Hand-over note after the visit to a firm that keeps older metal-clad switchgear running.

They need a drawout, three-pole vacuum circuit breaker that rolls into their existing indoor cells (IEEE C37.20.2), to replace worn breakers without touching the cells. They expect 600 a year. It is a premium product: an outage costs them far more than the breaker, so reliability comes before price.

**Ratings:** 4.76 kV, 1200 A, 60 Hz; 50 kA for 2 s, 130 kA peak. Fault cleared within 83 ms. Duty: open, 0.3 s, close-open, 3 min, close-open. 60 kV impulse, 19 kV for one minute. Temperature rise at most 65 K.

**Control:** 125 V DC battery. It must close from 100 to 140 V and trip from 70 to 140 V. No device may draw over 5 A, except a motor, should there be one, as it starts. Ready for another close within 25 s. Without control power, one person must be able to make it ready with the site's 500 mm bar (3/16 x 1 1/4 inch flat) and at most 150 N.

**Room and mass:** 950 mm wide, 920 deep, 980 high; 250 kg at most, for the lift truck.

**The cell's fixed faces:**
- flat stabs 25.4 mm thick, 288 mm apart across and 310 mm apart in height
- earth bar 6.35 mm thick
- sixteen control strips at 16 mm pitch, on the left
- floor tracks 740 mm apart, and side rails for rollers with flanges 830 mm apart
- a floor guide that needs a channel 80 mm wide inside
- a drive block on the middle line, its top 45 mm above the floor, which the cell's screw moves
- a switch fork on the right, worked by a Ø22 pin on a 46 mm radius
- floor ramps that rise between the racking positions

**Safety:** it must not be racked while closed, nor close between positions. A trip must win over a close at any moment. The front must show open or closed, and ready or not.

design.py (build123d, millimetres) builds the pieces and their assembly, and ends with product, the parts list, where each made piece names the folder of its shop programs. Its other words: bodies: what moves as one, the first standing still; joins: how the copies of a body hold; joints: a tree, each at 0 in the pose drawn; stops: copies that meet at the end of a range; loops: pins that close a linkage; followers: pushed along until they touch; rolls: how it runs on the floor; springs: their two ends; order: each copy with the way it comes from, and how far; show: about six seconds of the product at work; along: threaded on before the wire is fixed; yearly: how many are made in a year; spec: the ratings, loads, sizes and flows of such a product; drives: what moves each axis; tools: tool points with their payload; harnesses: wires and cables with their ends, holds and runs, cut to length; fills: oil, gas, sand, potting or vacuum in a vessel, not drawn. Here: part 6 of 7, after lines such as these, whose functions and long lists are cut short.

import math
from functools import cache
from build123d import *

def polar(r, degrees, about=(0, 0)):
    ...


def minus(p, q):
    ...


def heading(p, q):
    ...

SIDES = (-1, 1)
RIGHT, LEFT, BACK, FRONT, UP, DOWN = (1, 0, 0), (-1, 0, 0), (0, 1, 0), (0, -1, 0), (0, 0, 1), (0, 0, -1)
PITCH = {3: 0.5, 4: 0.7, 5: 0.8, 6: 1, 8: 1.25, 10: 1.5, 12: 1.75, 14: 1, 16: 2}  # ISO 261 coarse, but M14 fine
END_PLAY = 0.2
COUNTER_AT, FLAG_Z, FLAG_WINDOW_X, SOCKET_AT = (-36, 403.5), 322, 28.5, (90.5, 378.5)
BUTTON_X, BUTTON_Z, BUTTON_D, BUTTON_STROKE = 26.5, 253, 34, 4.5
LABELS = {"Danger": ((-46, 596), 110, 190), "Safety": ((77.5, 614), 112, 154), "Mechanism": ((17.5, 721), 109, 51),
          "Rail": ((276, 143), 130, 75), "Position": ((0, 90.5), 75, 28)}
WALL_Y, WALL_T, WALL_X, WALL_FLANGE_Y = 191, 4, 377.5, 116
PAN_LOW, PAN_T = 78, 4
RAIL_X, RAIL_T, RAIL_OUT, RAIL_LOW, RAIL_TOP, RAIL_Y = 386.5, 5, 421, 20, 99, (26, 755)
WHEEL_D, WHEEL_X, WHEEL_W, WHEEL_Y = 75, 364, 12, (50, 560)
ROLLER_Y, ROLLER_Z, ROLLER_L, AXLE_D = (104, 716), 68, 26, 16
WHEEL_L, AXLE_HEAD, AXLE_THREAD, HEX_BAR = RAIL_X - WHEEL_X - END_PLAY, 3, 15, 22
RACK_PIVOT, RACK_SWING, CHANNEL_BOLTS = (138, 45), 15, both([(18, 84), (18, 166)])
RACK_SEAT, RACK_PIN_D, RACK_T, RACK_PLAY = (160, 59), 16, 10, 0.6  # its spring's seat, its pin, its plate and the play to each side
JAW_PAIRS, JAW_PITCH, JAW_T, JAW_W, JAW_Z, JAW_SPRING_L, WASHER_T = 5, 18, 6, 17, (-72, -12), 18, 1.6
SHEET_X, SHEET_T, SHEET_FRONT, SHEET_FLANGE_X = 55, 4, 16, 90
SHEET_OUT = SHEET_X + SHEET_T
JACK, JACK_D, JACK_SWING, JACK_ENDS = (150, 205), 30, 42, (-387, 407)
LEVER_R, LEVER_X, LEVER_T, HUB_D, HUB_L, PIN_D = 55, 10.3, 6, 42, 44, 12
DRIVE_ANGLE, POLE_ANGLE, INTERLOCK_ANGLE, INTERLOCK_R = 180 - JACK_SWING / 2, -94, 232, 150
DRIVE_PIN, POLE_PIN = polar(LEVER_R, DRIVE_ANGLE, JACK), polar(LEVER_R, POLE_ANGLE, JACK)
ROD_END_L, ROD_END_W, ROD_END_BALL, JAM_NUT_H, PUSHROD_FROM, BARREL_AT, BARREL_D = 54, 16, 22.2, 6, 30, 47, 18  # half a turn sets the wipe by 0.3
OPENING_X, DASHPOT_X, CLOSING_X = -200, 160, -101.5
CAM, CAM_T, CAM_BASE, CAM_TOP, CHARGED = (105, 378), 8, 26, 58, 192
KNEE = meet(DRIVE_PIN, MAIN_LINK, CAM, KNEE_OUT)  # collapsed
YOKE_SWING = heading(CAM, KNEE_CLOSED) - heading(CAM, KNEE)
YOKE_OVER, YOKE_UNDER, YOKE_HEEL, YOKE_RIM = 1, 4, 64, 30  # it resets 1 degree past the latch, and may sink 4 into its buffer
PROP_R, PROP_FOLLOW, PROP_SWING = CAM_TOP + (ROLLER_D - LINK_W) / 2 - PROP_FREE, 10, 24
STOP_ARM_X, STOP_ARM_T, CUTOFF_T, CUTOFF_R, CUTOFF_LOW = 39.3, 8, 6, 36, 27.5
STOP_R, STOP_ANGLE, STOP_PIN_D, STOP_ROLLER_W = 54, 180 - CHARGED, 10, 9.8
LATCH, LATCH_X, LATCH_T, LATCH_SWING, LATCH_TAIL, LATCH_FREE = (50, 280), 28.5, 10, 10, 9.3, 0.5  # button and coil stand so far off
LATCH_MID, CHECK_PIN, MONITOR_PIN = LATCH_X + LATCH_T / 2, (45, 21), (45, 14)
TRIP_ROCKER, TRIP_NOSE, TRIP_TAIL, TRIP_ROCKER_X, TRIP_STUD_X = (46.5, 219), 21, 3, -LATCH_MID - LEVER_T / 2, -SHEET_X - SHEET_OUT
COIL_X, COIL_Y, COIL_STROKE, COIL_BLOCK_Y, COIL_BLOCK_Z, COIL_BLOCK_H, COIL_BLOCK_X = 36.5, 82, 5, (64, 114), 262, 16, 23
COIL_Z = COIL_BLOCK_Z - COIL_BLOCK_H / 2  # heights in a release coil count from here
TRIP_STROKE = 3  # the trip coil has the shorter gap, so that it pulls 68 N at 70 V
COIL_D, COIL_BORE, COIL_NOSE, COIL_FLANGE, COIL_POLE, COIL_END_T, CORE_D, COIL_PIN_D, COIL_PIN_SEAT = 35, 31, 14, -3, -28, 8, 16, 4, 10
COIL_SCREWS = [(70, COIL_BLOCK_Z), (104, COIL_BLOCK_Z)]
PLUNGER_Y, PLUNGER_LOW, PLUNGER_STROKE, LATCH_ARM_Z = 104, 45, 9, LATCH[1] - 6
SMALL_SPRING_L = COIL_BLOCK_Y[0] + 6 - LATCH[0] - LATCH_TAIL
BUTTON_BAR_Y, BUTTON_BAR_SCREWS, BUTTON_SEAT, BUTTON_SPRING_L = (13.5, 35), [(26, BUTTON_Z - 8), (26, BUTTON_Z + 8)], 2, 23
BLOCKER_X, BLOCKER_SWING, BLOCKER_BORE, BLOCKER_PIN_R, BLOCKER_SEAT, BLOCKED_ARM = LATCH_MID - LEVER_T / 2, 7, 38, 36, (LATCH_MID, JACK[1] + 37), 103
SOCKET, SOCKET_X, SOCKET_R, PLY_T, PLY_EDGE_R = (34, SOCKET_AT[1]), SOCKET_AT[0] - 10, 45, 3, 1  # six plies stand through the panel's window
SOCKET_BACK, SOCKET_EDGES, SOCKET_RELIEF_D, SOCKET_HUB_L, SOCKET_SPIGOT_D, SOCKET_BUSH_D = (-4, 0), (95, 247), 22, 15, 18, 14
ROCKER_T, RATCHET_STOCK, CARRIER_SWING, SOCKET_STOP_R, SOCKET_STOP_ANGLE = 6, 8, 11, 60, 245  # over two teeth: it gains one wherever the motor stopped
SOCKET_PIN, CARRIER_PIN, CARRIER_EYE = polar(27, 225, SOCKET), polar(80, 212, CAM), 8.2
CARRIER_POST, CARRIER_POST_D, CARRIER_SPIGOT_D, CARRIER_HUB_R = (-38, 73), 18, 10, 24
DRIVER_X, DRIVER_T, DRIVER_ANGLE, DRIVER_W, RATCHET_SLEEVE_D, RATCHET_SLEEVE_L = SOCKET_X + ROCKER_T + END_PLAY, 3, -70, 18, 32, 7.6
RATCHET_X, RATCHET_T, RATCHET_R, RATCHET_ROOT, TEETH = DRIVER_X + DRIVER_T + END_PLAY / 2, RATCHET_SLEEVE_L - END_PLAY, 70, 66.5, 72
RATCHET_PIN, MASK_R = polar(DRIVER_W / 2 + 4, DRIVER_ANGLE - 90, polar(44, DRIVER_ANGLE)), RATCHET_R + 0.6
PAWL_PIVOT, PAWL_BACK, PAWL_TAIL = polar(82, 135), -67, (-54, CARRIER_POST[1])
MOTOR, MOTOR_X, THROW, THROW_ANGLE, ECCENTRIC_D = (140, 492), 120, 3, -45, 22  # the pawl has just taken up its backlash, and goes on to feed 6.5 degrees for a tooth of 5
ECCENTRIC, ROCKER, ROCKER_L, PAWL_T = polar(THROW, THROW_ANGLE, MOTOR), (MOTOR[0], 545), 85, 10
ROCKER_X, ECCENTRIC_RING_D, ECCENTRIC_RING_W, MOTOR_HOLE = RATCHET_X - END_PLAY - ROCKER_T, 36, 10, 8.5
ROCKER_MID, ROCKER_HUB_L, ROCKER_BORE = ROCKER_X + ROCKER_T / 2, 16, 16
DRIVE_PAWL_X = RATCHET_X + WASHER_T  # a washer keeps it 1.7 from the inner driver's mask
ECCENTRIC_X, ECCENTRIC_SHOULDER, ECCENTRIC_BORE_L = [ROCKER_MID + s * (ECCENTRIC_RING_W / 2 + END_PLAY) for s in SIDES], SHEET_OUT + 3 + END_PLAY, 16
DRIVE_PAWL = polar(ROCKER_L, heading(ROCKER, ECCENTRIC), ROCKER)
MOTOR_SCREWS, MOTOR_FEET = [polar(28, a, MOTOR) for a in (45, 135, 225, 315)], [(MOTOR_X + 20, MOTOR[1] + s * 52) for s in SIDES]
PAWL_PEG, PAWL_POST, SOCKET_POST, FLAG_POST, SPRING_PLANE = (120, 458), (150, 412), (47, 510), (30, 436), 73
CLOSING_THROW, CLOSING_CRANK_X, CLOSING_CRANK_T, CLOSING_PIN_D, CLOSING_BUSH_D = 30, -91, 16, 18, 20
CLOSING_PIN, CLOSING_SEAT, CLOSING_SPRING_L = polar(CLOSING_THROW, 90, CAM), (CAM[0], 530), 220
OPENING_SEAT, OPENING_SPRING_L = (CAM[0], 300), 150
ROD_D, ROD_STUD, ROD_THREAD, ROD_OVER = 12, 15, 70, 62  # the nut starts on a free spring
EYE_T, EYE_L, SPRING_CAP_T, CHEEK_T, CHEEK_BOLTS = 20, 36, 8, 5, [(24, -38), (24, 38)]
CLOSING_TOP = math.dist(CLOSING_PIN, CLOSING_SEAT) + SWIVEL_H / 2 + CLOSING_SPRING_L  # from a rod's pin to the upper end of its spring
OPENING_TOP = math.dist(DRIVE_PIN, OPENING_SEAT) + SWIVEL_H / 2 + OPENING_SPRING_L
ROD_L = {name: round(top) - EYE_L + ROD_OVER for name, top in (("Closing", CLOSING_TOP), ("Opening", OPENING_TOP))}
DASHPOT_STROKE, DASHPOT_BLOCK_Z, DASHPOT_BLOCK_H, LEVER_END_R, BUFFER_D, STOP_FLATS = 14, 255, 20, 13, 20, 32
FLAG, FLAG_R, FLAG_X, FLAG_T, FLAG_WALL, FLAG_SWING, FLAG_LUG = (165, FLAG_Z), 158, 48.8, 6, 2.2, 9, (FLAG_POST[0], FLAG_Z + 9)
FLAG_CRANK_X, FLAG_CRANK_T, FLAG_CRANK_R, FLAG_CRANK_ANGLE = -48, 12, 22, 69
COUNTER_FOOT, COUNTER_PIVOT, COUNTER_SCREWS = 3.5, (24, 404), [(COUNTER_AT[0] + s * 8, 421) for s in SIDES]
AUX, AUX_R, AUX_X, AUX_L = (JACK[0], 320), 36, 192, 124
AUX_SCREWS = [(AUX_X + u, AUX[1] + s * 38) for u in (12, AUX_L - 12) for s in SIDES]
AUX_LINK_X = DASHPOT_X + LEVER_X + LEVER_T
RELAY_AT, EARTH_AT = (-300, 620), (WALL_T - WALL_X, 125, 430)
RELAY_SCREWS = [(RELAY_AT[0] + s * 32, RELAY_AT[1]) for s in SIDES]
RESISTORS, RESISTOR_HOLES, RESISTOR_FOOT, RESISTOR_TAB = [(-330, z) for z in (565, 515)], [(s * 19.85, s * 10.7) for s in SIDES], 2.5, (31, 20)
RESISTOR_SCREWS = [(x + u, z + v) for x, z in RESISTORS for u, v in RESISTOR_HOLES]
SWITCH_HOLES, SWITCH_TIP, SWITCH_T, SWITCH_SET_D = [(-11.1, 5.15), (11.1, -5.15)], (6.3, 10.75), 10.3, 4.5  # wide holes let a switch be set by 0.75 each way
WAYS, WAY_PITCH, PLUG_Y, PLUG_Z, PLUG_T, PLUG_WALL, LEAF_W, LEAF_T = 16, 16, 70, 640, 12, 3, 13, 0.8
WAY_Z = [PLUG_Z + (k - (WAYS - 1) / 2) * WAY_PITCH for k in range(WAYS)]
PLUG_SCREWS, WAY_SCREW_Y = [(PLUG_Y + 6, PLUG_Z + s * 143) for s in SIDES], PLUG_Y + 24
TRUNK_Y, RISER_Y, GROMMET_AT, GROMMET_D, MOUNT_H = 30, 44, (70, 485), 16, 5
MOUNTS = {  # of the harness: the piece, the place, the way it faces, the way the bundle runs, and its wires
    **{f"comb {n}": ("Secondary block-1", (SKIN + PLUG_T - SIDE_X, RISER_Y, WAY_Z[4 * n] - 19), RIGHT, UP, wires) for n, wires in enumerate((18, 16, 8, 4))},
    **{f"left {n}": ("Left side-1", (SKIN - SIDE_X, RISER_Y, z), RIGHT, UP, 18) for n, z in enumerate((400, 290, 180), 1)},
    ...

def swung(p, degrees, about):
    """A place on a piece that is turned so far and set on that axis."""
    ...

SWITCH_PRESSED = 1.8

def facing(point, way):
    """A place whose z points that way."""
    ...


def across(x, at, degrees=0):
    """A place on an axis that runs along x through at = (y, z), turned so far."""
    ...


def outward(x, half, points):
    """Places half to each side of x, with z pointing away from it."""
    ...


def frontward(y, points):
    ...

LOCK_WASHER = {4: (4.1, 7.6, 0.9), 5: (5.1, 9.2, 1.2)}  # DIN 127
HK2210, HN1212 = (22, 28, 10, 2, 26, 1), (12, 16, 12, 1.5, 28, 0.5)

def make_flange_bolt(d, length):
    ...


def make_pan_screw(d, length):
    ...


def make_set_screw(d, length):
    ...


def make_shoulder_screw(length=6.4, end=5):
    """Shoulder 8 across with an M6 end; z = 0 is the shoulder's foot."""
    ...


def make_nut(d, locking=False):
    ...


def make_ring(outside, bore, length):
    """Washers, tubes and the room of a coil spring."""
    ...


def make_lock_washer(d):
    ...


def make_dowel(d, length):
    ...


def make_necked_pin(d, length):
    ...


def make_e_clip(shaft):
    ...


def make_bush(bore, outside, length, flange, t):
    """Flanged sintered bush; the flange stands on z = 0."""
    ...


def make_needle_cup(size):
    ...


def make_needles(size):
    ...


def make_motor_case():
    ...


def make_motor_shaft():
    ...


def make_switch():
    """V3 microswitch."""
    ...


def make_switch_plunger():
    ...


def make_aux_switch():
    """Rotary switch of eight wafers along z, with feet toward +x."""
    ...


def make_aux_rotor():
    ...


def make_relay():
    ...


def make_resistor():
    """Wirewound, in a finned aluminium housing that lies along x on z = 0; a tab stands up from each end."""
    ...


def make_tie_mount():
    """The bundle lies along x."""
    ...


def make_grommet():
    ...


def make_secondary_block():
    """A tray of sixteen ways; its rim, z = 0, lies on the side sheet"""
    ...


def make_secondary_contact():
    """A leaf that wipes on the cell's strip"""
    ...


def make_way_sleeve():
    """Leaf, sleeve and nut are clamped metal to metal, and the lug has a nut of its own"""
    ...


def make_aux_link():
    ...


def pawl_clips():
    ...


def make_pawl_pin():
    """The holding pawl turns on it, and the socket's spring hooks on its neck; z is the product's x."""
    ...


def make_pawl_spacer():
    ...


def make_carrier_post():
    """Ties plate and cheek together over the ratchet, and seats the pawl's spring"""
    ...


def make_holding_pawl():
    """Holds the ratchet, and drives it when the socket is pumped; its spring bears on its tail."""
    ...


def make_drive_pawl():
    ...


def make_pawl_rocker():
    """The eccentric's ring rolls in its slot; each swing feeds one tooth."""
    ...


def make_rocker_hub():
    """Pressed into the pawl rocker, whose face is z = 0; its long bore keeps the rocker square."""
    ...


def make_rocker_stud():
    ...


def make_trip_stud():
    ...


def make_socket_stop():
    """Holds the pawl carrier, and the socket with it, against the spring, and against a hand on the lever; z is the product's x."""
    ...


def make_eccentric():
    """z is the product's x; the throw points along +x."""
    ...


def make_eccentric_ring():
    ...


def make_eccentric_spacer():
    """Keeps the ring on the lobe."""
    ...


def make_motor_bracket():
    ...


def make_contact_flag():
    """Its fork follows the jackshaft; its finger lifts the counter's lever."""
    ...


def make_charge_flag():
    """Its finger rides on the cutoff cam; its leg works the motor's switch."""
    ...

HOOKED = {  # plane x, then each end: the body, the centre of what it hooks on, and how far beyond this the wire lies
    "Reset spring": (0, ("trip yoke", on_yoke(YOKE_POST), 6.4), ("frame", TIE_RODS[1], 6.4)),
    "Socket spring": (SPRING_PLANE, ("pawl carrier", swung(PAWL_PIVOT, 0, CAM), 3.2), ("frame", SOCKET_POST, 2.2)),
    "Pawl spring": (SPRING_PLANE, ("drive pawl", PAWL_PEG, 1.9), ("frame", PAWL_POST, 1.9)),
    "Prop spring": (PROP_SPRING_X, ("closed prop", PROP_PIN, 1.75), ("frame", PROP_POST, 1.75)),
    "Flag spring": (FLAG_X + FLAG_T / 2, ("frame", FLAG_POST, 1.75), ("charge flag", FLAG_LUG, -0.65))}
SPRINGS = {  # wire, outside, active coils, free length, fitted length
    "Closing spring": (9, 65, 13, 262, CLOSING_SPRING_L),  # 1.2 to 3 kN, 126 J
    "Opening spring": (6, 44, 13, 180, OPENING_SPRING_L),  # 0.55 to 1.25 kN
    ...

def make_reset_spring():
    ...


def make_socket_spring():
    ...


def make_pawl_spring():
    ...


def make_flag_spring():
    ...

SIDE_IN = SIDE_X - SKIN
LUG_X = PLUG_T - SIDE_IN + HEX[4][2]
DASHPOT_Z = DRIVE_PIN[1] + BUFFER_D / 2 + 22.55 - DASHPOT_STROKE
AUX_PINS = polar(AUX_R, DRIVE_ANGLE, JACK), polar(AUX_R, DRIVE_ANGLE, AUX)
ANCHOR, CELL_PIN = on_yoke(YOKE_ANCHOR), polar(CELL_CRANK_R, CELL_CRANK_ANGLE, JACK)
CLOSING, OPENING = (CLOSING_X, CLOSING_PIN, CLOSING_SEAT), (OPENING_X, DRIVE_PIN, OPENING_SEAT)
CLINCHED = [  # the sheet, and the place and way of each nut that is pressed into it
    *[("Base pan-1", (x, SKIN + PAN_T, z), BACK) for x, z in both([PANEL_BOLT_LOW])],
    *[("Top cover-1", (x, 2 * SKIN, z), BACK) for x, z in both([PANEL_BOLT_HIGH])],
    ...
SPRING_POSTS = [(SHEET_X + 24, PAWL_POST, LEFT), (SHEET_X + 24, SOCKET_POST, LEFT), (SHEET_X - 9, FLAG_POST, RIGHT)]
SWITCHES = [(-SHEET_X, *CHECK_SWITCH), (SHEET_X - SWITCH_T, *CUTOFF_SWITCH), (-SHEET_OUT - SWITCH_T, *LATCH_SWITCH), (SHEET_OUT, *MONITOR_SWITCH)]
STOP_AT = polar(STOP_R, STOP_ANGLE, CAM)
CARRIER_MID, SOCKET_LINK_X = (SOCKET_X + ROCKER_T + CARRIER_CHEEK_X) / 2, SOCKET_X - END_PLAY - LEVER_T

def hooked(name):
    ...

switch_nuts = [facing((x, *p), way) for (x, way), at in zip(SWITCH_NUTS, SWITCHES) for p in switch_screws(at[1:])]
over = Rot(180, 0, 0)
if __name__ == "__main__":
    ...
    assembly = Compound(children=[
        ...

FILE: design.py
        across(CARRIER_MID, swung(CARRIER_POST, 0, CAM)) * make_carrier_post(),  # Carrier post-1
        facing((SOCKET_X + ROCKER_T, *CARRIER_PIN), LEFT) * make_dowel(8, 14),  # Carrier pin-1
        across(0, polar(SOCKET_STOP_R, SOCKET_STOP_ANGLE, CAM)) * make_socket_stop(),  # Socket stop-1
        across(DRIVER_X, swung(PAWL_PIVOT, 0, CAM)) * make_holding_pawl(),  # Holding pawl-1
        across(0, swung(PAWL_PIVOT, 0, CAM)) * make_pawl_pin(),  # Pawl pin-1
        across(DRIVER_X + PAWL_T + END_PLAY, swung(PAWL_PIVOT, 0, CAM)) * make_pawl_spacer(),  # Pawl spacer-1
        *[across(x, swung(PAWL_PIVOT, 0, CAM)) * make_e_clip(8) for x in pawl_clips()],  # Pawl clip
        across(0, ROCKER) * make_rocker_stud(),  # Rocker stud-1
        across(TRIP_STUD_X, TRIP_ROCKER) * make_trip_stud(),  # Trip stud-1
        across(ROCKER_X, ROCKER, heading(ROCKER, ECCENTRIC)) * make_pawl_rocker(),  # Pawl rocker-1
        *[across(x, p) * make_e_clip(12) for x, p in ((RATCHET_X, ROCKER), (TRIP_ROCKER_X + ROCKER_T + END_PLAY, TRIP_ROCKER))],  # Rocker clip
        across(ROCKER_X, ROCKER) * make_rocker_hub(),  # Rocker hub-1
        across(ROCKER_X + ROCKER_T, DRIVE_PAWL) * make_ring(16, 8.4, WASHER_T),  # Pawl washer-1
        across(DRIVE_PAWL_X, DRIVE_PAWL) * make_drive_pawl(),  # Drive pawl-1
        *[facing((x, *p), way) * make_necked_pin(5, 24) for x, p, way in SPRING_POSTS],  # Spring post
        across(SPRING_PLANE - 6, PAWL_PEG) * make_necked_pin(5, 32),  # Pawl peg-1
        across(0, MOTOR, THROW_ANGLE) * make_eccentric(),  # Eccentric-1
        across(ROCKER_MID - ECCENTRIC_RING_W / 2, ECCENTRIC) * make_eccentric_ring(),  # Eccentric ring-1
        across(ROCKER_MID, ECCENTRIC) * make_needle_cup(HK2210),  # Eccentric bearing-1
        across(ROCKER_MID, ECCENTRIC) * make_needles(HK2210),  # Eccentric needles-1
        across(ECCENTRIC_SHOULDER, MOTOR) * make_eccentric_spacer(),  # Eccentric spacer-1
        across(SHEET_OUT, MOTOR) * make_bush(12, 18, 8, 24, 3),  # Eccentric bush-1
        facing((MOTOR_X - 12, MOTOR[0] - 15, MOTOR[1]), FRONT) * make_set_screw(6, 10),  # Set screw-3
        Pos(0, 0, MOTOR[1]) * make_motor_bracket(),  # Motor bracket-1
        *[p * make_flange_bolt(8, 20) for p in frontward(WALL_Y - 5, MOTOR_FEET)],  # Motor foot bolt
        across(MOTOR_X, MOTOR) * make_motor_case(),  # Motor case-1
        across(MOTOR_X, MOTOR) * make_motor_shaft(),  # Motor shaft-1
        *[facing((MOTOR_X - 5, *p), LEFT) * make_flange_bolt(6, 16) for p in MOTOR_SCREWS],  # Motor screw
        hooked("Reset spring") * make_reset_spring(),  # Reset spring-1
        hooked("Socket spring") * make_socket_spring(),  # Socket spring-1
        hooked("Pawl spring") * make_pawl_spring(),  # Pawl spring-1
        hooked("Flag spring") * make_flag_spring(),  # Flag spring-1
        across(-FLAG_X - FLAG_T / 2, FLAG) * make_contact_flag(),  # Contact flag-1
        across(FLAG_X + FLAG_T / 2, FLAG) * make_charge_flag(),  # Charge flag-1
        *[p * over * make_shoulder_screw() for p in outward(0, SHEET_X, [FLAG])],  # Shoulder screw
        facing((AUX_LINK_X, *AUX_PINS[0]), RIGHT) * make_shoulder_screw(),  # Shoulder screw-3
        facing((AUX_LINK_X + 6.4, *AUX_PINS[1]), LEFT) * make_shoulder_screw(),  # Shoulder screw-4
        across(ROCKER_X + ROCKER_T, DRIVE_PAWL) * make_shoulder_screw(WASHER_T + PAWL_T + 2 * END_PLAY),  # Pawl screw-1
        across(AUX_LINK_X + END_PLAY, AUX_PINS[0], 90) * make_aux_link(),  # Aux link-1
        across(AUX_X, AUX) * make_aux_switch(),  # Auxiliary switch-1
        across(AUX_X, AUX, DRIVE_ANGLE) * make_aux_rotor(),  # Auxiliary rotor-1

        *[p * make_pan_screw(5, 10) for p in frontward(WALL_Y - 3, AUX_SCREWS + RELAY_SCREWS)],  # Control screw
        frontward(WALL_Y, [RELAY_AT])[0] * make_relay(),  # Anti-pump relay-1
        *[p * make_resistor() for p in frontward(WALL_Y, RESISTORS)],  # Coil resistor
        *[p * make_pan_screw(3, 6) for p in frontward(WALL_Y - RESISTOR_FOOT, RESISTOR_SCREWS)],  # Resistor screw
        *[across(*s) * make_switch() for s in SWITCHES],  # Limit switch
        *[across(*s) * Pos(0, -pressed) * make_switch_plunger() for s, pressed in zip(SWITCHES, (0, 0, SWITCH_PRESSED, SWITCH_PRESSED))],  # Switch plunger
        *[p * Pos(0, 0, -SHEET_T - SWITCH_T) * over * make_pan_screw(3, 20) for p in switch_nuts],  # Switch screw
        *[p * make_ring(7, 3.2, 0.5) for p in switch_nuts],  # Switch washer
        *[p * Pos(0, 0, 0.5) * make_nut(3, True) for p in switch_nuts],  # Switch nut
        across(-SIDE_IN, (PLUG_Y, PLUG_Z)) * make_secondary_block(),  # Secondary block-1
        *[across(PLUG_T - SIDE_IN, p) * make_pan_screw(5, 16) for p in PLUG_SCREWS],  # Secondary screw
        *[across(-SIDE_IN, (WAY_SCREW_Y, z)) * make_secondary_contact() for z in WAY_Z],  # Secondary contact
        *[facing((-SIDE_IN - LEAF_T, WAY_SCREW_Y, z), LEFT) * make_pan_screw(4, 25) for z in WAY_Z],  # Way screw
        *[across(-SIDE_IN, (WAY_SCREW_Y, z)) * make_way_sleeve() for z in WAY_Z],  # Way sleeve
        *[across(LUG_X, (WAY_SCREW_Y, z)) * make_lock_washer(4) for z in WAY_Z],  # Way lock washer
        *[across(x, (WAY_SCREW_Y, z)) * make_nut(4) for x in (PLUG_T - SIDE_IN, LUG_X + LOCK_WASHER[4][2]) for z in WAY_Z],  # Way nut
        facing(EARTH_AT, RIGHT) * make_lock_washer(5),  # Earth lock washer-1
        facing(EARTH_AT, RIGHT) * Pos(0, 0, LOCK_WASHER[5][2]) * make_pan_screw(5, 10),  # Earth screw-1
        *[Location(Plane(origin=p, x_dir=way, z_dir=out)) * make_tie_mount() for _, p, out, way, _ in MOUNTS.values()],  # Tie mount
        across(-SHEET_OUT, GROMMET_AT) * make_grommet(),  # Grommet-1
    ])


# ---------------------------------------------------------------- pieces
GREY, GOLD, BLACK, RED = "#8b96a1 paint", "#b5a562 zinc steel", "blackened steel", "#9c2f42 plastic"


def made(material, finish, *names):
    return {name: {"folder": name.lower().replace(" ", "_"), "material": material, "finish": finish} for name in names}


def bought(name, *uses, **more):
    return {use: {"bought": name, **more} for use in uses}


def thread(male, d, start, end, pitch=None):
    start, end = [(0, 0, p) if isinstance(p, (int, float)) else p for p in (start, end)]
    return {"male": male, "d": d, "pitch": pitch or PITCH[d], "from": start, "to": end}


def flange_bolts(d, length, grams, *uses):
    return bought(f"hex flange bolt M{d} x {length}, class 8.8, serrated, zinc plated, DIN 6921", *uses, material="steel, class 8.8", finish=GOLD, grams=grams, threads=[thread(True, d, 0, -length)])


def unit(name, material, **parts):
    """A bought unit: each part's finish and grams."""
    return {part.replace("_", " "): {"bought": name, "material": material, "finish": finish, "grams": grams} for part, (finish, grams) in parts.items()}


PIECES = {
    **made("mild steel S235", GREY, "Front panel", "Top cover", "Left side", "Right side", "Back wall", "Base pan", "Left rail", "Right rail", "Cross member", "Gusset",
           "Wheel axle", "Left sheet", "Right sheet", "Jack boss", "Cam boss", "Rocker stud", "Trip stud", "Buffer lug", "Lifting lug"),
    **made("structural steel S355", GREY, "Pole beam", "Beam rib", "Dashpot rib", "Socket stop", "Socket stud"),
    **made("wear steel 450 HB", "#c81e28 paint", "Racking latch"),
    **made("wear steel 450 HB", BLACK, "Main link", "Closed prop"),
    **made("aluminium 5052-H32", "black paint", "Control plate"),
    **made("mild steel S235", GOLD, "Code plate", "Striker", "Cage plate", "Cluster retainer", "Motor bracket",
           "Dashpot block", "Coil block", "Cell crank", "Flag crank", "Aux link", "Cutoff cam", "Coil can", "Jack flange", "Trip rocker"),
    **made("galvanised steel DX51D", "zinc steel", "Gusset shim"),
    **made("stainless steel 304", "stainless steel", "Ground pad"),
    **made("structural steel S355", GOLD, "Lever hub", "Lever plate", "Drive plate", "Interlock plate", "Socket plate", "Socket filler", "Yoke plate", "Close blocker",
           "Upper bracket", "Lower bracket", "Upper rib", "Lower rib", "Spring cheek", "Socket cover", "Socket hub", "Socket link", "Carrier plate", "Carrier cheek", "Carrier post", "Guide channel"),
    **made("steel C45", GOLD, "Guide link", "Stop arm", "Closing crank", "Closing eye", "Opening eye", "Closing rod", "Opening rod", "Swivel seat",
           "Open stop"),
    **made("free-cutting steel 11SMnPb30", GOLD, "Racking spacer", "Side spacer", "Crank spacer", "Link spacer", "Long spacer", "Short spacer", "Latch spacer", "Tie rod",
           "Yoke post", "Shaft cap", "Closing cap", "Opening cap", "Interlock plunger", "Trunnion washer", "Spring sleeve", "Barrel nut", "Strut sleeve",
           "Coil core", "Coil end", "Coil plunger", "Roller collar", "Jaw spacer", "Pawl spacer", "Eccentric spacer", "Anchor spacer"),
    **made("steel C45", BLACK, "Wheel", "Rail roller", "Roller axle", "Cell pin"),
    **made("alloy steel 42CrMo4", BLACK, "Jackshaft", "Link pin", "Anchor pin", "Crank pin", "Crank pivot", "Closing pin", "Trunnion", "Bell crank", "Buffer roller",
           "Pawl pin", "Inner driver", "Outer driver", "Racking pin"),
    **made("case-hardening steel 16MnCr5", BLACK, "Camshaft", "Closing cam", "Cam roller", "Ratchet", "Holding pawl", "Drive pawl", "Eccentric", "Trip latch",
           "Close latch", "Latch shaft", "Pawl rocker", "Eccentric ring", "Knee pin", "Stop pin"),
    **made("bronze CuSn12", "bronze", "Yoke sleeve", "Closing guide", "Opening guide", "Blocker hub", "Ratchet sleeve", "Rocker hub"),
    **made("stainless steel 303", "stainless steel", "Finger pin", "Finger stop", "Equalizer pin", "Coil pin", "Trip coil pin"),
    **made("aluminium 6061-T6", "aluminium", "Button bar"),
    **made("brass C360", "brass", "Insert"),
    **made("brass C360", "silver", "Way sleeve"),
    **made("brass C260", "silver", "Coil tab"),
    **made("brass C260", "brass", "Residual shim"),
    **made("copper winding", "copper", "Coil winding"),
    **made("phenolic laminate", "#6b4226 plastic", "Coil bobbin", "Coil washer"),  # does not melt when the winding's ends are soldered
    **made("copper ETP", "silver", "Upper bar", "Lower bar", "Finger", "Stem clamp", "Ground bar", "Ground jaw"),
    **made("aluminium 6061-T6", "silver", "Pole head", "Bar spacer", "Stem spacer", "Terminal block"),
    **made("laminated busbar copper", "copper", "Shunt"),
    **made("phosphor bronze", "silver", "Secondary contact"),
    **made("copper OFHC", "copper", "Arc chamber", "Chamber cover", "Moving cup", "Fixed cup", "Fixed stem", "Terminal pad", "Moving stem"),
    **made("copper-chromium contact", "copper", "Contact ring"),
    **made("ceramic Al2O3", "white ceramic", "Ceramic"),
    **made("nickel alloy Kovar", "stainless steel", "End cap", "Seal ring"),
    **made("stainless steel 304L", "stainless steel", "End shield", "Bellows shield"),
    **made("stainless steel 316L", "stainless steel", "Bellows"),
    **made("cast epoxy", "#e0506a plastic", "Insulator"),
    **made("GPO-3 laminate", RED, "Barrier", "Strut", "Centring plate"),
    **made("G10 laminate", "#b9b47a plastic", "Pushrod", "Trunnion guide", "Barrier post"),
    **made("PBT-GF30 V0", RED, "Secondary block"),
    **made("PA6", "black plastic", "Stem guide"),
    **made("PA6-GF30", "#1f7a32 plastic", "Contact flag"),
    **made("PA6-GF30", "white plastic", "Charge flag"),
    **made("PC", "#4c5560 plastic", "Faceplate"),
    **made("polyester film", "white plastic", "Rating label", *[f"{name} label" for name in LABELS]),
    **made("spring steel", BLACK, *SPRINGS),
    "Trip button": {"folder": "button", "material": "acetal (POM)", "finish": "#c81e28 plastic"},
    "Close button": {"folder": "button", "material": "acetal (POM)", "finish": "black plastic"},
    **flange_bolts(6, 16, 8.2, "Top bolt", "Panel bolt", "Motor screw"),
    **flange_bolts(6, 20, 9, "Centring bolt", "Guide bolt", "Code bolt"),
    **flange_bolts(8, 12, 14.5, "Gusset bolt", "Anchor bolt"),
    **flange_bolts(8, 16, 16, "Tie screw"),
    **flange_bolts(8, 20, 17.5, "Channel bolt", "Pan bolt", "Sheet bolt", "Cheek bolt", "Motor foot bolt"),
    **flange_bolts(8, 25, 19, "Jack bolt"),
    **flange_bolts(8, 50, 28, "Clamp bolt"),
    **flange_bolts(10, 12, 24, "Wheel bolt"),
    **flange_bolts(10, 20, 28, "Dashpot bolt"),
    **flange_bolts(12, 25, 46, "Bracket bolt"),
    **flange_bolts(12, 30, 50, "Insulator bolt"),
    **{use: {"bought": f"conical spring washer DIN 6796 M{d}", "material": "spring steel", "finish": "zinc steel", "grams": grams}
       for use, d, grams in (("Shunt washer", 8, 3.1), ("Clamp washer", 8, 3.1), ("Ground washer", 10, 6.4), ("Bar washer", 12, 12.4), ("Stem washer", 16, 30))},
    **{use: {"bought": f"spring lock washer M{d}, DIN 127 B", "material": "spring steel", "finish": "zinc steel", "grams": grams}
       for use, d, grams in (("Way lock washer", 4, 0.2), ("Earth lock washer", 5, 0.4))},
    **bought("ISO4017 M6x16", "Striker bolt"), **bought("ISO4017 M6x50", "Jaw bolt"), **bought("ISO4017 M6x20", "Handle bolt", finish=BLACK),
    **bought("ISO4017 M8x25", "Shaft cap bolt", "Shunt bolt"), **bought("ISO4017 M8x30", "Side bolt", finish=GOLD),
    **bought("ISO4017 M12x45", "Bar bolt", finish=GOLD), **bought("ISO4017 M16x100", "Stem bolt", finish=GOLD),
    **bought("ISO4762 M6x14", "Block screw"), **bought("ISO4762 M8x16", "Yoke screw", "Seat screw"), **bought("ISO4762 M12x130", "Trunnion bolt"),
    **{use: {"bought": f"insulating button head screw M8 x {length}, glass-filled polyamide", "material": "PA6-GF30", "finish": "black plastic", "grams": grams, "threads": [thread(True, 8, 0, -length)]}
       for use, length, grams in (("Barrier screw", 16, 1.7), ("Barrier post screw", 20, 2))},  # no metal pierces a barrier
    **bought("ISO7380 M10x35", "Strut screw", finish=GOLD),
    **bought("ISO7045 M3x6", "Counter screw", "Resistor screw"), **bought("ISO7045 M4x25", "Way screw"),
    **bought("ISO7045 M3x20", "Switch screw"), **bought("ISO7089 M3", "Switch washer"), **bought("ISO10511 M3", "Switch nut"),
    **bought("slotted pan head screw M5 x 10, ISO 1580", "Faceplate screw", material="steel", finish=BLACK, grams=2.8, threads=[thread(True, 5, 0, -10)]),
    **bought("ISO7045 M5x10", "Control screw", "Earth screw"), **bought("ISO7045 M5x16", "Secondary screw"), **bought("ISO4026 M6x10", "Set screw"),
    **unit("set screw with dog point M6 x 12, ISO 4028", "steel", Dog_screw=(BLACK, 2)),
    **bought("ISO4032 M4", "Way nut"), **bought("ISO4032 M8", "Clamp nut", "Jack nut"), **bought("ISO4032 M10", "Ground nut"), **bought("ISO7089 M6", "Jaw washer"),
    **bought("ISO7040 M6", "Jaw nut", "Striker nut", "Code nut", "Handle nut"), **bought("ISO7040 M8", "Side nut", "Wall nut", "Channel nut", "Latch roller nut"),
    **bought("ISO7040 M12", "Spring nut", "Roller nut"), **bought("CLINCH M6", "Clinch nut"),
    **bought("DIN6799 3.2", "Coil clip"), **bought("DIN6799 5", "Finger clip"), **bought("DIN6799 6", "Plunger clip", "Pawl clip"),
    **bought("DIN6799 12", "Racking clip"), **bought("DIN6799 9", "Pivot clip", "Crank clip", "Link clip", "Rocker clip", "Socket clip"),
    **unit("half-length grooved pin, 5 x 16, form of ISO 8745", "steel", Flag_pin=("bright steel", 2.4)), **bought("ISO2338 6x32", "Yoke striker"), **bought("ISO2338 6x26", "Blocker pin"),
    **unit("grooved pin with neck, 5 x 24, form of DIN 1469 C", "steel", Spring_post=("bright steel", 3.5)), **unit("grooved pin with neck, 5 x 32, form of DIN 1469 C", "steel", Pawl_peg=("bright steel", 4.7), Prop_pin=("bright steel", 4.7)),
    **unit("grooved pin with neck, 5 x 55, form of DIN 1469 C", "steel", Prop_post=("bright steel", 8.3)), **unit("shim ring DIN 988 36 x 45 x 2", "steel", Prop_shim=("bright steel", 9)),
    **unit("centre-grooved pin, 8 x 12, form of ISO 8742", "steel", Ratchet_pin=("bright steel", 4.6)),
    **unit("half-length grooved pin, 8 x 14, form of ISO 8745", "steel", Carrier_pin=("bright steel", 5.4)),
    **bought("shaft circlip DIN 471 30 x 1.5, groove 28.6 x 1.6", "Jack circlip", material="spring steel", finish=BLACK, grams=3.3, flexible=True),
    **unit("full-length parallel grooved pin ISO 8740 10 x 40", "steel", Hub_pin=("bright steel", 24)),
    **unit("slotted spring pin ISO 8752 6 x 50, heavy duty", "spring steel", Cell_crank_pin=(BLACK, 7)),
    **unit("slotted spring pin ISO 8752 6 x 40, heavy duty", "spring steel", Check_pin=(BLACK, 5.6)),
    **unit("slotted spring pin ISO 8752 6 x 20, heavy duty", "spring steel", Jaw_pin=(BLACK, 2.8)),
    **unit("slotted spring pin ISO 8752 3 x 18, heavy duty", "spring steel", Stop_cross_pin=(BLACK, 0.6)),
    **unit("slotted spring pin ISO 8752 2.5 x 6, heavy duty", "spring steel", Bobbin_pin=(BLACK, 0.15)),
    **unit("shoulder screw 8 x 6.4, M6", "steel", Shoulder_screw=(BLACK, 8)), **unit("shoulder screw 8 x 12, M6", "steel", Pawl_screw=(BLACK, 10.2)), **bought("ISO7089 M8", "Pawl washer"),
    **unit("shoulder screw 8 x 6.4, M6 x 12", "steel", Socket_screw=(BLACK, 9.3)),
    **unit("flanged sintered bush 30 x 38 x 20, flange 46 x 4", "sintered bronze", Jack_bush=("bronze", 70)),
    **unit("flanged sintered bush 12 x 18 x 8, flange 24 x 3", "sintered bronze", Eccentric_bush=("bronze", 11)),
    **unit("drawn cup needle bearing HK2520, 25 x 32 x 20", "bearing steel 100Cr6", Cam_bearing=("bright steel", 18.15), Cam_needles=("bright steel", 14.85)),
    **unit("drawn cup needle bearing HK1210, 12 x 16 x 10", "bearing steel 100Cr6", Latch_bearing=("bright steel", 2.53), Latch_needles=("bright steel", 2.07)),
    **unit("drawn cup needle bearing HK2210, 22 x 28 x 10", "bearing steel 100Cr6", Eccentric_bearing=("bright steel", 7.2), Eccentric_needles=("bright steel", 5.8)),
    **unit("full complement drawn cup needle bearing HN1212, 12 x 16 x 12", "bearing steel 100Cr6", Knee_bearing=("bright steel", 2.9), Knee_needles=("bright steel", 3.5)),
    **unit("stud-type needle track roller KR19, 19 x 11, M8", "bearing steel 100Cr6", Latch_roller=("bright steel", 29)),  # its ring turns on the stud
    **unit("yoke-type needle track roller RSTO6, 10 x 19 x 9.8", "bearing steel 100Cr6", Stop_roller=("bright steel", 14)),
    **unit("polyurethane buffer 25 x 15, 90 Shore A, stud M6 x 10", "rubber", Yoke_buffer=("black rubber", 16)),  # cast on a steel stud plate
    **unit("male rod end M12, ISO 12240-4 series K, lined", "steel", Rod_end=("zinc steel", 59), Rod_end_ball=("chrome", 26)),
    **bought("ISO4017 M10x30", "Ground bolt", finish=GOLD),
    **unit("shim ring DIN 988 30 x 42 x 1", "steel", Shaft_shim=("bright steel", 5.3)),
    **unit("shim ring DIN 988 10 x 16 x 0.5", "steel", Block_shim=("bright steel", 0.5)), **unit("shim ring DIN 988 6 x 12 x 0.5", "steel", Centring_shim=("bright steel", 0.3)),
    **unit("shim ring DIN 988 12 x 18 x 2", "steel", Rod_end_shim=("bright steel", 2.2)), **bought("ISO4035 M12", "Jam nut"),
    **unit("self-adhesive cable tie mount 25 x 25", "PA6", Tie_mount=("white plastic", 1.4)),
    **unit("grommet for a 16 hole in 4 sheet, bore 11", "rubber", Grommet=("black rubber", 1.8)),
    **unit("bridge handle, holes 120 apart, for M6", "PA6-GF30", Handle=("black plastic", 70)),
    **unit("spring charging gear motor 125 V DC 2.7 A, 300 rpm, 5 N m", "steel", Motor_case=("black paint", 2900), Motor_shaft=("bright steel", 45)),
    **unit("heavy washer DIN 6340 for M12, 13 x 35 x 5", "steel", Insulator_washer=("zinc steel", 33)),
    **unit("wrapped bush ISO 3547, 12 x 14 x 15, PTFE lined", "steel", Socket_bush=("bronze", 4.5)),
    **unit("wrapped bush ISO 3547, 16 x 18 x 20, PTFE lined", "steel", Wheel_bush=("bronze", 8)),
    **unit("wrapped bush ISO 3547, 16 x 18 x 25, PTFE lined", "steel", Roller_bush=("bronze", 10)),
    **unit("wrapped bush ISO 3547, 18 x 20 x 20, PTFE lined", "steel", Closing_bush=("bronze", 9)),
    **unit("industrial shock absorber M20 x 1.5, stroke 15, 73 N m", "steel", Dashpot=(BLACK, 133), Dashpot_rod=("chrome", 16)),  # an opening leaves it 56 J
    **unit("snap-action microswitch V3, plunger, magnetic blow-out, 5 A 125 V DC, tabs 6.3", "pbt", Limit_switch=("black plastic", 6.1), Switch_plunger=("red plastic", 0.1)),
    **unit("rotary auxiliary switch, 4 NO and 4 NC, 10 A 125 V DC, with lever", "bakelite", Auxiliary_switch=("grey plastic", 600), Auxiliary_rotor=("zinc steel", 60)),
    **unit("anti-pump relay, 125 V DC coil 2 W, 2 changeover contacts 10 A, flange mount", "PC", **{"Anti-pump_relay": ("grey plastic", 110)}),
    **unit("aluminium-housed wirewound resistor 24 ohm 50 W, tabs 6.3", "aluminium", Coil_resistor=("aluminium", 32)),
    **unit("mechanical stroke counter, 5 figures, with sprung lever", "acetal (POM)", Counter=("black plastic", 30), Counter_lever=("zinc steel", 6)),
}
for piece, threads in {
    **{screw: [thread(True, 6, 0, -5)] for screw in ("Shoulder screw", "Pawl screw")},
    "Socket screw": [thread(True, 6, 0, -4 * PLY_T)],
    "Dog screw": [thread(True, 6, 0, -9)],
    "Barrel nut": [thread(False, 12, *[(0, s * BARREL_D / 2, 0) for s in SIDES])],
    "Auxiliary rotor": [thread(False, 6, *[(AUX_R, 0, AUX_LINK_X + z - AUX_X) for z in (6.4, 11.4)])],
    "Rod end": [thread(True, 12, (21, 0, 0), (ROD_END_L, 0, 0))],
    "Latch roller": [thread(True, 8, -10, -20)],
    "Yoke buffer": [thread(True, 6, 0, -10)],
    "Coil core": [thread(True, COIL_NOSE, 2 * PITCH[COIL_NOSE], COIL_BLOCK_H)],
    "Coil block": [thread(False, COIL_NOSE, *[(COIL_X, COIL_Y, s * COIL_BLOCK_H / 2) for s in SIDES]), *[thread(False, 6, (SHEET_X, y, 0), (SHEET_X - 12, y, 0)) for y, _ in COIL_SCREWS]],
    "Dashpot": [thread(True, 20, -3, -71, 1.5)],
    "Motor case": [thread(False, 6, (*minus(p, MOTOR), 0), (*minus(p, MOTOR), 12)) for p in MOTOR_SCREWS],
    "Closing pin": [thread(True, 12, -EYE_T - 1 - 2 * PITCH[12], -EYE_T - CLOSING_CRANK_T)],
    "Closing crank": [thread(False, 12, (0, CLOSING_THROW, 0), (0, CLOSING_THROW, CLOSING_CRANK_T)), thread(False, 6, (0, -22, CLOSING_CRANK_T / 2), (0, -10, CLOSING_CRANK_T / 2))],
    **{f"{name} eye": [thread(False, 10, (EYE_L, 0, 0), (EYE_L - ROD_STUD - 1, 0, 0))] for name in ("Closing", "Opening")},
    **{f"{name} rod": [thread(True, 10, -ROD_STUD, -2 * PITCH[10]), thread(True, ROD_D, end - ROD_THREAD, end)] for name, end in ROD_L.items()},
}.items():
    PIECES[piece]["threads"] = threads


# ---------------------------------------------------------------- bodies and joints
def first(*names):
    return [f"{name}-1" for name in names]


def copies(name, count, batch=0):
    """The copies of a piece that come count at a time, in that batch."""
    return [f"{name}-{batch * count + k + 1}" for k in range(count)]


def hinge(name, on, x, at, **more):
    return {"name": name, "type": "hinge", "on": on, "moves": name, "at": [x, *at], "axis": RIGHT, **more}


def slide(name, on, at, axis, **more):
    return {"name": name, "type": "slide", "on": on, "moves": name, "at": at, "axis": axis, **more}


def pinned(a, b, x, at, **more):
    return {"between": [a, b], "at": [x, *at], "axis": RIGHT, **more}


def follower(joint, way, *between):
    return {"joint": joint, "between": between, "toward": way}


def stop(joint, at, *between):
    return {"joint": joint, "at": at, "between": between}


def sprung(copy, a, p, b, q):
    return {"copy": copy, "from": [a, p], "to": [b, q]}


def along(x, p, q, distance):
    return [x, *polar(distance, heading(p, q), p)]


RESET = round(YOKE_SWING, 2)
RATCHET_MID = RATCHET_X + RATCHET_T / 2
LOST_MOTION = round(360 - 2 * (DRIVER_ANGLE - heading((0, 0), RATCHET_PIN)), 1)
PLIES = ["Socket plate-1", "Socket cover-1", *copies("Socket filler", 2), "Socket cover-2", "Socket cover-3"]
# Clipped pins, spacers and needles float; each is listed with the body that holds it
BODIES = {
    "frame": first("Base pan"),
    "camshaft": [*first("Camshaft", "Closing cam", "Long spacer", "Short spacer", "Stop arm", "Cutoff cam", "Shaft cap", "Shaft cap bolt", "Closing crank", "Closing pin"),
                 *first("Inner driver", "Outer driver", "Ratchet sleeve", "Stop pin", "Stop cross pin"), *copies("Yoke sleeve", 2), *copies("Prop shim", 2), "Set screw-2", "Shaft shim-5"],
    "ratchet": first("Ratchet", "Ratchet pin"),
    "jackshaft": [*first("Jackshaft", "Interlock plate", "Buffer roller", "Link spacer", "Cell crank", "Cell crank pin", "Cell pin", "Flag crank", "Flag pin", "Blocker pin"), "Shoulder screw-3",
                  *copies("Lever hub", 5), *copies("Hub pin", 5), *copies("Lever plate", 7), *copies("Drive plate", 2), *copies("Link pin", 6), *copies("Link clip", 12),
                  *copies("Jack circlip", 2), *first("Set screw", "Dog screw"), *copies("Shaft shim", 4), *copies("Rod end ball", 3), *copies("Rod end shim", 6)],
    "trip yoke": [*copies("Yoke plate", 2), *copies("Yoke screw", 2), *copies("Anchor bolt", 2), *copies("Anchor spacer", 2),
                  *first("Yoke post", "Anchor pin", "Yoke striker", "Latch roller", "Roller collar", "Latch roller nut")],
    "close blocker": first("Close blocker", "Blocker hub"),
    "closed prop": [*copies("Closed prop", 2), "Prop pin-1"],
    "main link": copies("Main link", 2),
    "guide link": [*copies("Guide link", 2), "Knee pin-1", *copies("Link clip", 2, 6)],
    "cam roller": first("Cam roller", "Knee bearing", "Knee needles"),
    "motor": [*first("Motor shaft", "Eccentric", "Eccentric spacer"), "Set screw-3"],
    "eccentric ring": first("Eccentric ring", "Eccentric bearing", "Eccentric needles"),
    "pawl rocker": first("Pawl rocker", "Rocker hub", "Pawl screw", "Pawl washer"),
    "drive pawl": ["Drive pawl-1", "Pawl peg-1"],
    "auxiliary rotor": ["Auxiliary rotor-1", "Shoulder screw-4"],
    "latch switch": ["Switch plunger-3"],
    "monitor switch": ["Switch plunger-4"],
    "socket": [*PLIES, *first("Socket hub", "Socket bush", "Socket screw")],
    "pawl carrier": [*first("Carrier plate", "Carrier post", "Carrier cheek", "Carrier pin", "Pawl pin", "Pawl spacer"), *copies("Pawl clip", 2)],
    **{name.lower(): first(name) for name in ("Holding pawl", "Contact flag", "Charge flag", "Counter lever", "Aux link", "Dashpot rod", "Racking latch", "Stop roller", "Trip rocker", "Socket link")},
}
JOINTS = [
    hinge("motor", "frame", MOTOR_X, MOTOR),
    hinge("eccentric ring", "motor", ROCKER_MID, ECCENTRIC),
    hinge("pawl rocker", "frame", ROCKER_MID, ROCKER),
    hinge("drive pawl", "pawl rocker", DRIVE_PAWL_X + PAWL_T / 2, DRIVE_PAWL, range=[-8, 12]),
    hinge("camshaft", "frame", 0, CAM, after={"close button": BUTTON_STROKE}),  # only past CHARGED does it wait, for button or coil
    hinge("ratchet", "camshaft", RATCHET_MID, CAM, range=[-LOST_MOTION, 0], holds_by=first("Holding pawl", "Ratchet")),
    hinge("stop roller", "camshaft", STOP_ARM_X - STOP_ROLLER_W / 2, STOP_AT),
    hinge("trip rocker", "frame", -LATCH_MID, TRIP_ROCKER, range=[-8, 0]),
    *[slide(name, "frame", [x + SWITCH_T / 2, *swung(SWITCH_TIP, 0, middle)], DOWN, range=[-SWITCH_PRESSED, 0.4]) for name, (x, middle, _) in zip(("latch switch", "monitor switch"), SWITCHES[2:])],
    hinge("socket", "frame", SOCKET_X + PLY_T - SOCKET_HUB_L / 2, SOCKET),
    hinge("socket link", "socket", SOCKET_LINK_X + LEVER_T / 2, SOCKET_PIN),
    hinge("pawl carrier", "frame", RATCHET_MID, CAM, range=[0, CARRIER_SWING]),
    hinge("holding pawl", "pawl carrier", RATCHET_MID, swung(PAWL_PIVOT, 0, CAM), range=[-10, 0]),
    hinge("trip yoke", "frame", 0, CAM, range=[0, RESET + YOKE_OVER], after={"camshaft": CHARGED, "trip button": BUTTON_STROKE, "jackshaft": 0}),  # charging resets it, with the breaker open; button, coil or interlock frees it
    hinge("jackshaft", "frame", 0, JACK, range=[0, JACK_SWING], after={"close button": BUTTON_STROKE, "camshaft": CHARGED + 4, "trip yoke": RESET}),
    hinge("closed prop", "frame", 0, CAM, range=[0, PROP_SWING]),
    hinge("main link", "jackshaft", 0, DRIVE_PIN),
    hinge("guide link", "trip yoke", 0, ANCHOR),
    hinge("cam roller", "guide link", 0, KNEE),
    hinge("contact flag", "frame", -FLAG_X - FLAG_T / 2, FLAG),
    hinge("charge flag", "frame", FLAG_X + FLAG_T / 2, FLAG, range=[-FLAG_SWING, 0]),
    hinge("counter lever", "frame", COUNTER_AT[0], COUNTER_PIVOT, range=[0, 40]),
    hinge("aux link", "jackshaft", AUX_LINK_X + 3, AUX_PINS[0]),
    hinge("auxiliary rotor", "frame", AUX_X + 20, AUX),
    slide("dashpot rod", "frame", [DASHPOT_X, DRIVE_PIN[0], DASHPOT_Z], DOWN, range=[0, DASHPOT_STROKE]),
    hinge("racking latch", "frame", 0, RACK_PIVOT, range=[0, RACK_SWING]),
]
LOOPS = [
    pinned("pawl rocker", "eccentric ring", ROCKER_MID, ECCENTRIC, type="slot", along=[0, *polar(1, heading(ROCKER, ECCENTRIC))]),
    pinned("main link", "guide link", 0, KNEE),
    pinned("socket link", "pawl carrier", SOCKET_LINK_X + LEVER_T / 2, CARRIER_PIN),
    pinned("aux link", "auxiliary rotor", AUX_LINK_X + 3, AUX_PINS[1]),
    pinned("contact flag", "jackshaft", -FLAG_X - FLAG_T / 2, polar(FLAG_CRANK_R, FLAG_CRANK_ANGLE, JACK), type="slot",
           along=[0, *polar(1, heading(FLAG, polar(FLAG_CRANK_R, FLAG_CRANK_ANGLE, JACK)))]),
]
FOLLOWERS = [
    follower("drive pawl", 1, "Drive pawl-1", "Ratchet-1", "Outer driver-1"),
    follower("holding pawl", 1, "Holding pawl-1", "Ratchet-1", "Inner driver-1"),
    follower("closed prop", -1, "Closed prop-1", "Main link-1"),
    follower("charge flag", -1, "Charge flag-1", "Cutoff cam-1"),
    follower("counter lever", -1, "Counter lever-1", "Contact flag-1"),
    follower("dashpot rod", 1, "Dashpot rod-1", "Buffer roller-1"),
    follower("trip rocker", 1, "Trip rocker-1", "Trip button-1"),
]
STOPS = [
    stop("jackshaft", 0, "Lever plate-7", "Open stop-1"),
    stop("trip yoke", 0, "Yoke plate-1", "Yoke buffer-1"), stop("trip yoke", RESET + YOKE_OVER, "Yoke plate-1", "Tie rod-1"),
    *[stop("pawl carrier", at, "Carrier plate-1", "Socket stop-1") for at in (0, CARRIER_SWING)],
    stop("closed prop", 0, "Closed prop-1", "Tie rod-1"),
    stop("racking latch", 0, "Racking latch-1", "Guide channel-1"),
    *[stop("ratchet", at, "Ratchet pin-1", "Inner driver-1") for at in (-LOST_MOTION, 0)],
]
SPRUNG = [
    *[sprung(f"{name}-1", a[0], along(x, a[1], b[1], -a[2]), b[0], along(x, b[1], a[1], -b[2])) for name, (x, a, b) in HOOKED.items()],
    sprung("Latch spring-1", "holding pawl", [CARRIER_MID, *swung(PAWL_TAIL, 0, CAM)], "pawl carrier", [CARRIER_MID, *polar(SMALL_SPRING_L, 0, swung(PAWL_TAIL, 0, CAM))]),
    sprung("Racking spring-1", "racking latch", [0, *RACK_SEAT], "frame", [0, RACK_SEAT[0], PAN_LOW]),
]
JOINS = [
    *[[f"{side} rail-1", other, "weld"] for k, side in enumerate(("Left", "Right")) for other in ("Base pan-1", "Cross member-1", f"Gusset-{k + 1}", *copies("Wheel axle", 2, k))],  # MIG
    *[[stud, "Right sheet-1", "weld"] for stud in first("Rocker stud", "Socket stop", "Socket stud")], *[[lug, "Back wall-1", "weld"] for lug in first("Dashpot rib", "Buffer lug")],
    *[[f"Pole beam-{n}", other, "weld"] for n in (1, 2) for other in (f"Beam rib-{n}", "Back wall-1")],
    *[[f"Clinch nut-{n}", sheet, "press"] for n, (sheet, _, _) in enumerate(CLINCHED, 1)],
    *[[f"Lever hub-{hub}", plate, "weld"] for hub, plates in ((1, copies("Lever plate", 2)), (2, copies("Drive plate", 2)), (3, copies("Lever plate", 2, 1)),
                                                             (4, copies("Lever plate", 2, 2)), (5, ["Lever plate-7", "Interlock plate-1"])) for plate in plates],
    *[[a, b, "weld"] for a, b in zip(["Socket hub-1", *PLIES], PLIES)],  # TIG, across the back of the pack
    *[["Carrier post-1", plate, "weld"] for plate in first("Carrier plate", "Carrier cheek")],
    ["Trip stud-1", "Left sheet-1", "weld"], ["Ground pad-1", "Back wall-1", "weld"], *[[lug, "Cross member-1", "weld"] for lug in copies("Lifting lug", 2)],
    *[[pin, "Jackshaft-1", "press"] for pin in [*copies("Hub pin", 5), "Cell crank pin-1"]],
    *[[pin, "Right sheet-1", "press"] for pin in [*copies("Spring post", 3), "Prop post-1", "Eccentric bush-1"]],
    *[["Prop pin-1", prop, "press"] for prop in copies("Closed prop", 2)],
    *[[bush, boss, "press"] for bush, boss in zip(copies("Jack bush", 4) + copies("Cam bearing", 2), copies("Jack boss", 2) + copies("Jack flange", 2) + copies("Cam boss", 2))],
    *[[label, "Front panel-1", "glue"] for label in first("Faceplate", *[f"{name} label" for name in LABELS])], ["Rating label-1", "Top cover-1", "glue"],
    *[[f"Tie mount-{n}", mount[0], "glue"] for n, mount in enumerate(MOUNTS.values(), 1)],
    ["Latch bearing-1", "Trip latch-1", "press"], ["Latch bearing-2", "Close latch-1", "press"],
    *[[f"{a}-1", f"{b}-1", "press"] for a, b in (("Stop cross pin", "Stop arm"), ("Knee bearing", "Cam roller"), ("Eccentric bearing", "Eccentric ring"), ("Ratchet pin", "Ratchet"),
                                                 ("Closing bush", "Closing eye"), ("Rocker hub", "Pawl rocker"), ("Socket bush", "Socket hub"), ("Carrier pin", "Carrier plate"))],
    *[[pin, "Ground bar-1", "press"] for pin in copies("Jaw pin", JAW_PAIRS)],
    ["Pawl peg-1", "Drive pawl-1", "press"], ["Flag pin-1", "Flag crank-1", "press"], ["Yoke striker-1", "Yoke plate-1", "press"],
]

OPENING_STROKE = round(math.dist(polar(LEVER_R, DRIVE_ANGLE + JACK_SWING, JACK), OPENING_SEAT) - math.dist(DRIVE_PIN, OPENING_SEAT), 2)

for k, (name, rod, top, length, stroke) in enumerate((("Closing", CLOSING, CLOSING_TOP, CLOSING_SPRING_L, 2 * CLOSING_THROW), ("Opening", OPENING, OPENING_TOP, OPENING_SPRING_L, OPENING_STROKE)), 1):
    seat_body, rod_body = f"{name.lower()} seat", f"{name.lower()} rod"
    BODIES |= {seat_body: [f"Swivel seat-{k}", f"{name} guide-1"], rod_body: [*first(f"{name} eye", f"{name} rod", f"{name} cap"), f"Spring nut-{k}"]}
    JOINTS += [hinge(seat_body, "frame", rod[0], rod[2]), slide(rod_body, seat_body, [rod[0], *rod[2]], [0, *polar(1, heading(*rod[1:]))], range=[-stroke, 0])]
    LOOPS += [pinned(rod_body, "camshaft" if name == "Closing" else "jackshaft", *rod[:2])]
    JOINS += [[f"{name} guide-1", f"Swivel seat-{k}", "press"]]
    SPRUNG += [sprung(f"{name} spring-1", seat_body, along(*rod, top - length), rod_body, along(*rod, top))]

for k, (s, name, sheet, switch, presser, *resetter) in enumerate(((-1, "trip", "Left sheet-1", "check switch", "Yoke striker-1", "Latch roller-1"),
                                                                 (1, "close", "Right sheet-1", "cutoff switch", "Charge flag-1"))):
    n, button, lever = k + 1, f"{name.title()} button-1", f"{name.title()} latch-1"
    pusher, pin, stroke = (("Trip rocker-1", "Trip coil pin-1", TRIP_STROKE), (button, "Coil pin-1", COIL_STROKE))[k]
    x, middle, angle = SWITCHES[k]
    BODIES |= {f"{name} button": [button], f"{name} latch": [lever, f"Latch bearing-{n}", f"Latch needles-{n}", f"Check pin-{n}"],
               f"{name} coil": [f"Coil plunger-{n}", f"Residual shim-{n}", pin, f"Coil clip-{n}"],
               f"{name} interlock": [f"Interlock plunger-{n}", *copies("Plunger clip", 2, k)], switch: [f"Switch plunger-{n}"]}
    JOINTS += [slide(f"{name} button", "frame", [s * BUTTON_X, 0, BUTTON_Z], BACK, range=[0, BUTTON_STROKE]),
               hinge(f"{name} latch", "frame", s * LATCH_MID, LATCH, range=[0, LATCH_SWING]),
               slide(f"{name} coil", "frame", [s * COIL_X, COIL_Y, COIL_Z], UP, range=[0, stroke]),
               slide(f"{name} interlock", "frame", [s * LATCH_MID, PLUNGER_Y, COIL_Z], UP, range=[0, PLUNGER_STROKE], holds_by="load"),  # the cell's ramps hold it up, and it drops by its weight
               slide(switch, "frame", [x + SWITCH_T / 2, *swung(SWITCH_TIP, angle, middle)], [0, *polar(1, angle - 90)], range=[0, 2.2])]
    FOLLOWERS += [follower(f"{name} latch", -1, lever, pusher, pin, f"Interlock plunger-{n}", *resetter), follower(switch, -1, f"Switch plunger-{n}", presser)]
    STOPS += [stop(f"{name} button", 0, button, "Control plate-1"), stop(f"{name} button", BUTTON_STROKE, button, "Button bar-1"),
              stop(f"{name} latch", 0, lever, f"Coil block-{n}"),
              stop(f"{name} coil", 0, f"Coil clip-{n}", f"Coil core-{n}"), stop(f"{name} coil", stroke, f"Residual shim-{n}", f"Coil core-{n}"),
              *[stop(f"{name} interlock", at, clip, "Base pan-1") for at, clip in zip((0, PLUNGER_STROKE), copies("Plunger clip", 2, k))]]
    SPRUNG += [sprung(f"Button spring-{n}", f"{name} button", [s * BUTTON_X, BUTTON_SEAT, BUTTON_Z], "frame", [s * BUTTON_X, BUTTON_SEAT + BUTTON_SPRING_L, BUTTON_Z]),
               sprung(f"Trip spring-{n}", f"{name} latch", [s * LATCH_MID, LATCH[0] + LATCH_TAIL, COIL_BLOCK_Z], "frame", [s * LATCH_MID, LATCH[0] + LATCH_TAIL + SMALL_SPRING_L, COIL_BLOCK_Z])]
    JOINS += [[f"Jack boss-{n}", sheet, "weld"], [f"Cam boss-{n}", sheet, "weld"], [pin, f"Coil plunger-{n}", "press"], [f"Check pin-{n}", lever, "press"],
              [f"Bobbin pin-{n}", f"Coil can-{n}", "press"], [f"Residual shim-{n}", f"Coil plunger-{n}", "glue"]]
    JOINS += [[f"Coil {a}-{n}", f"Coil {b}-{n}", how] for a, b, how in (("core", "can", "press"), ("end", "can", "press"), ("winding", "bobbin", "glue"))]
    JOINS += [[tab, f"Coil {part}-{n}", how] for tab in copies("Coil tab", 2, k) for part, how in (("winding", "solder"), ("bobbin", "glue"))]  # the glue is the winding's varnish

JOINTS += [hinge("close blocker", "frame", LATCH_MID, JACK, range=[0, BLOCKER_SWING])]
FOLLOWERS += [follower("close blocker", 1, "Close blocker-1", "Blocker pin-1", "Close latch-1"), follower("latch switch", -1, "Switch plunger-3", "Check pin-1"),
              follower("monitor switch", -1, "Switch plunger-4", "Check pin-2")]
BODIES["closing rod"] += first("Closing bush")
JOINS += [["Blocker hub-1", "Close blocker-1", "press"], ["Blocker pin-1", "Drive plate-2", "press"]]
SPRUNG += [sprung("Blocker spring-1", "frame", [LATCH_MID, WALL_Y, BLOCKER_SEAT[1]], "close blocker", [LATCH_MID, WALL_Y - BUTTON_SPRING_L, BLOCKER_SEAT[1]])]

for k, (s, wheel_y, roller_y) in enumerate([(s, *y) for s in SIDES for y in zip(WHEEL_Y, ROLLER_Y)], 1):
    BODIES |= {f"wheel {k}": [f"Wheel-{k}", f"Wheel bush-{k}"], f"rail roller {k}": [f"Rail roller-{k}", f"Roller bush-{k}"]}
    JOINS += [[f"Wheel bush-{k}", f"Wheel-{k}", "press"], [f"Roller bush-{k}", f"Rail roller-{k}", "press"]]
    JOINTS += [hinge(f"wheel {k}", "frame", s * (WHEEL_X + WHEEL_L / 2), (wheel_y, WHEEL_D / 2)), hinge(f"rail roller {k}", "frame", s * (RAIL_X + RAIL_T + ROLLER_L / 2), (roller_y, ROLLER_Z))]
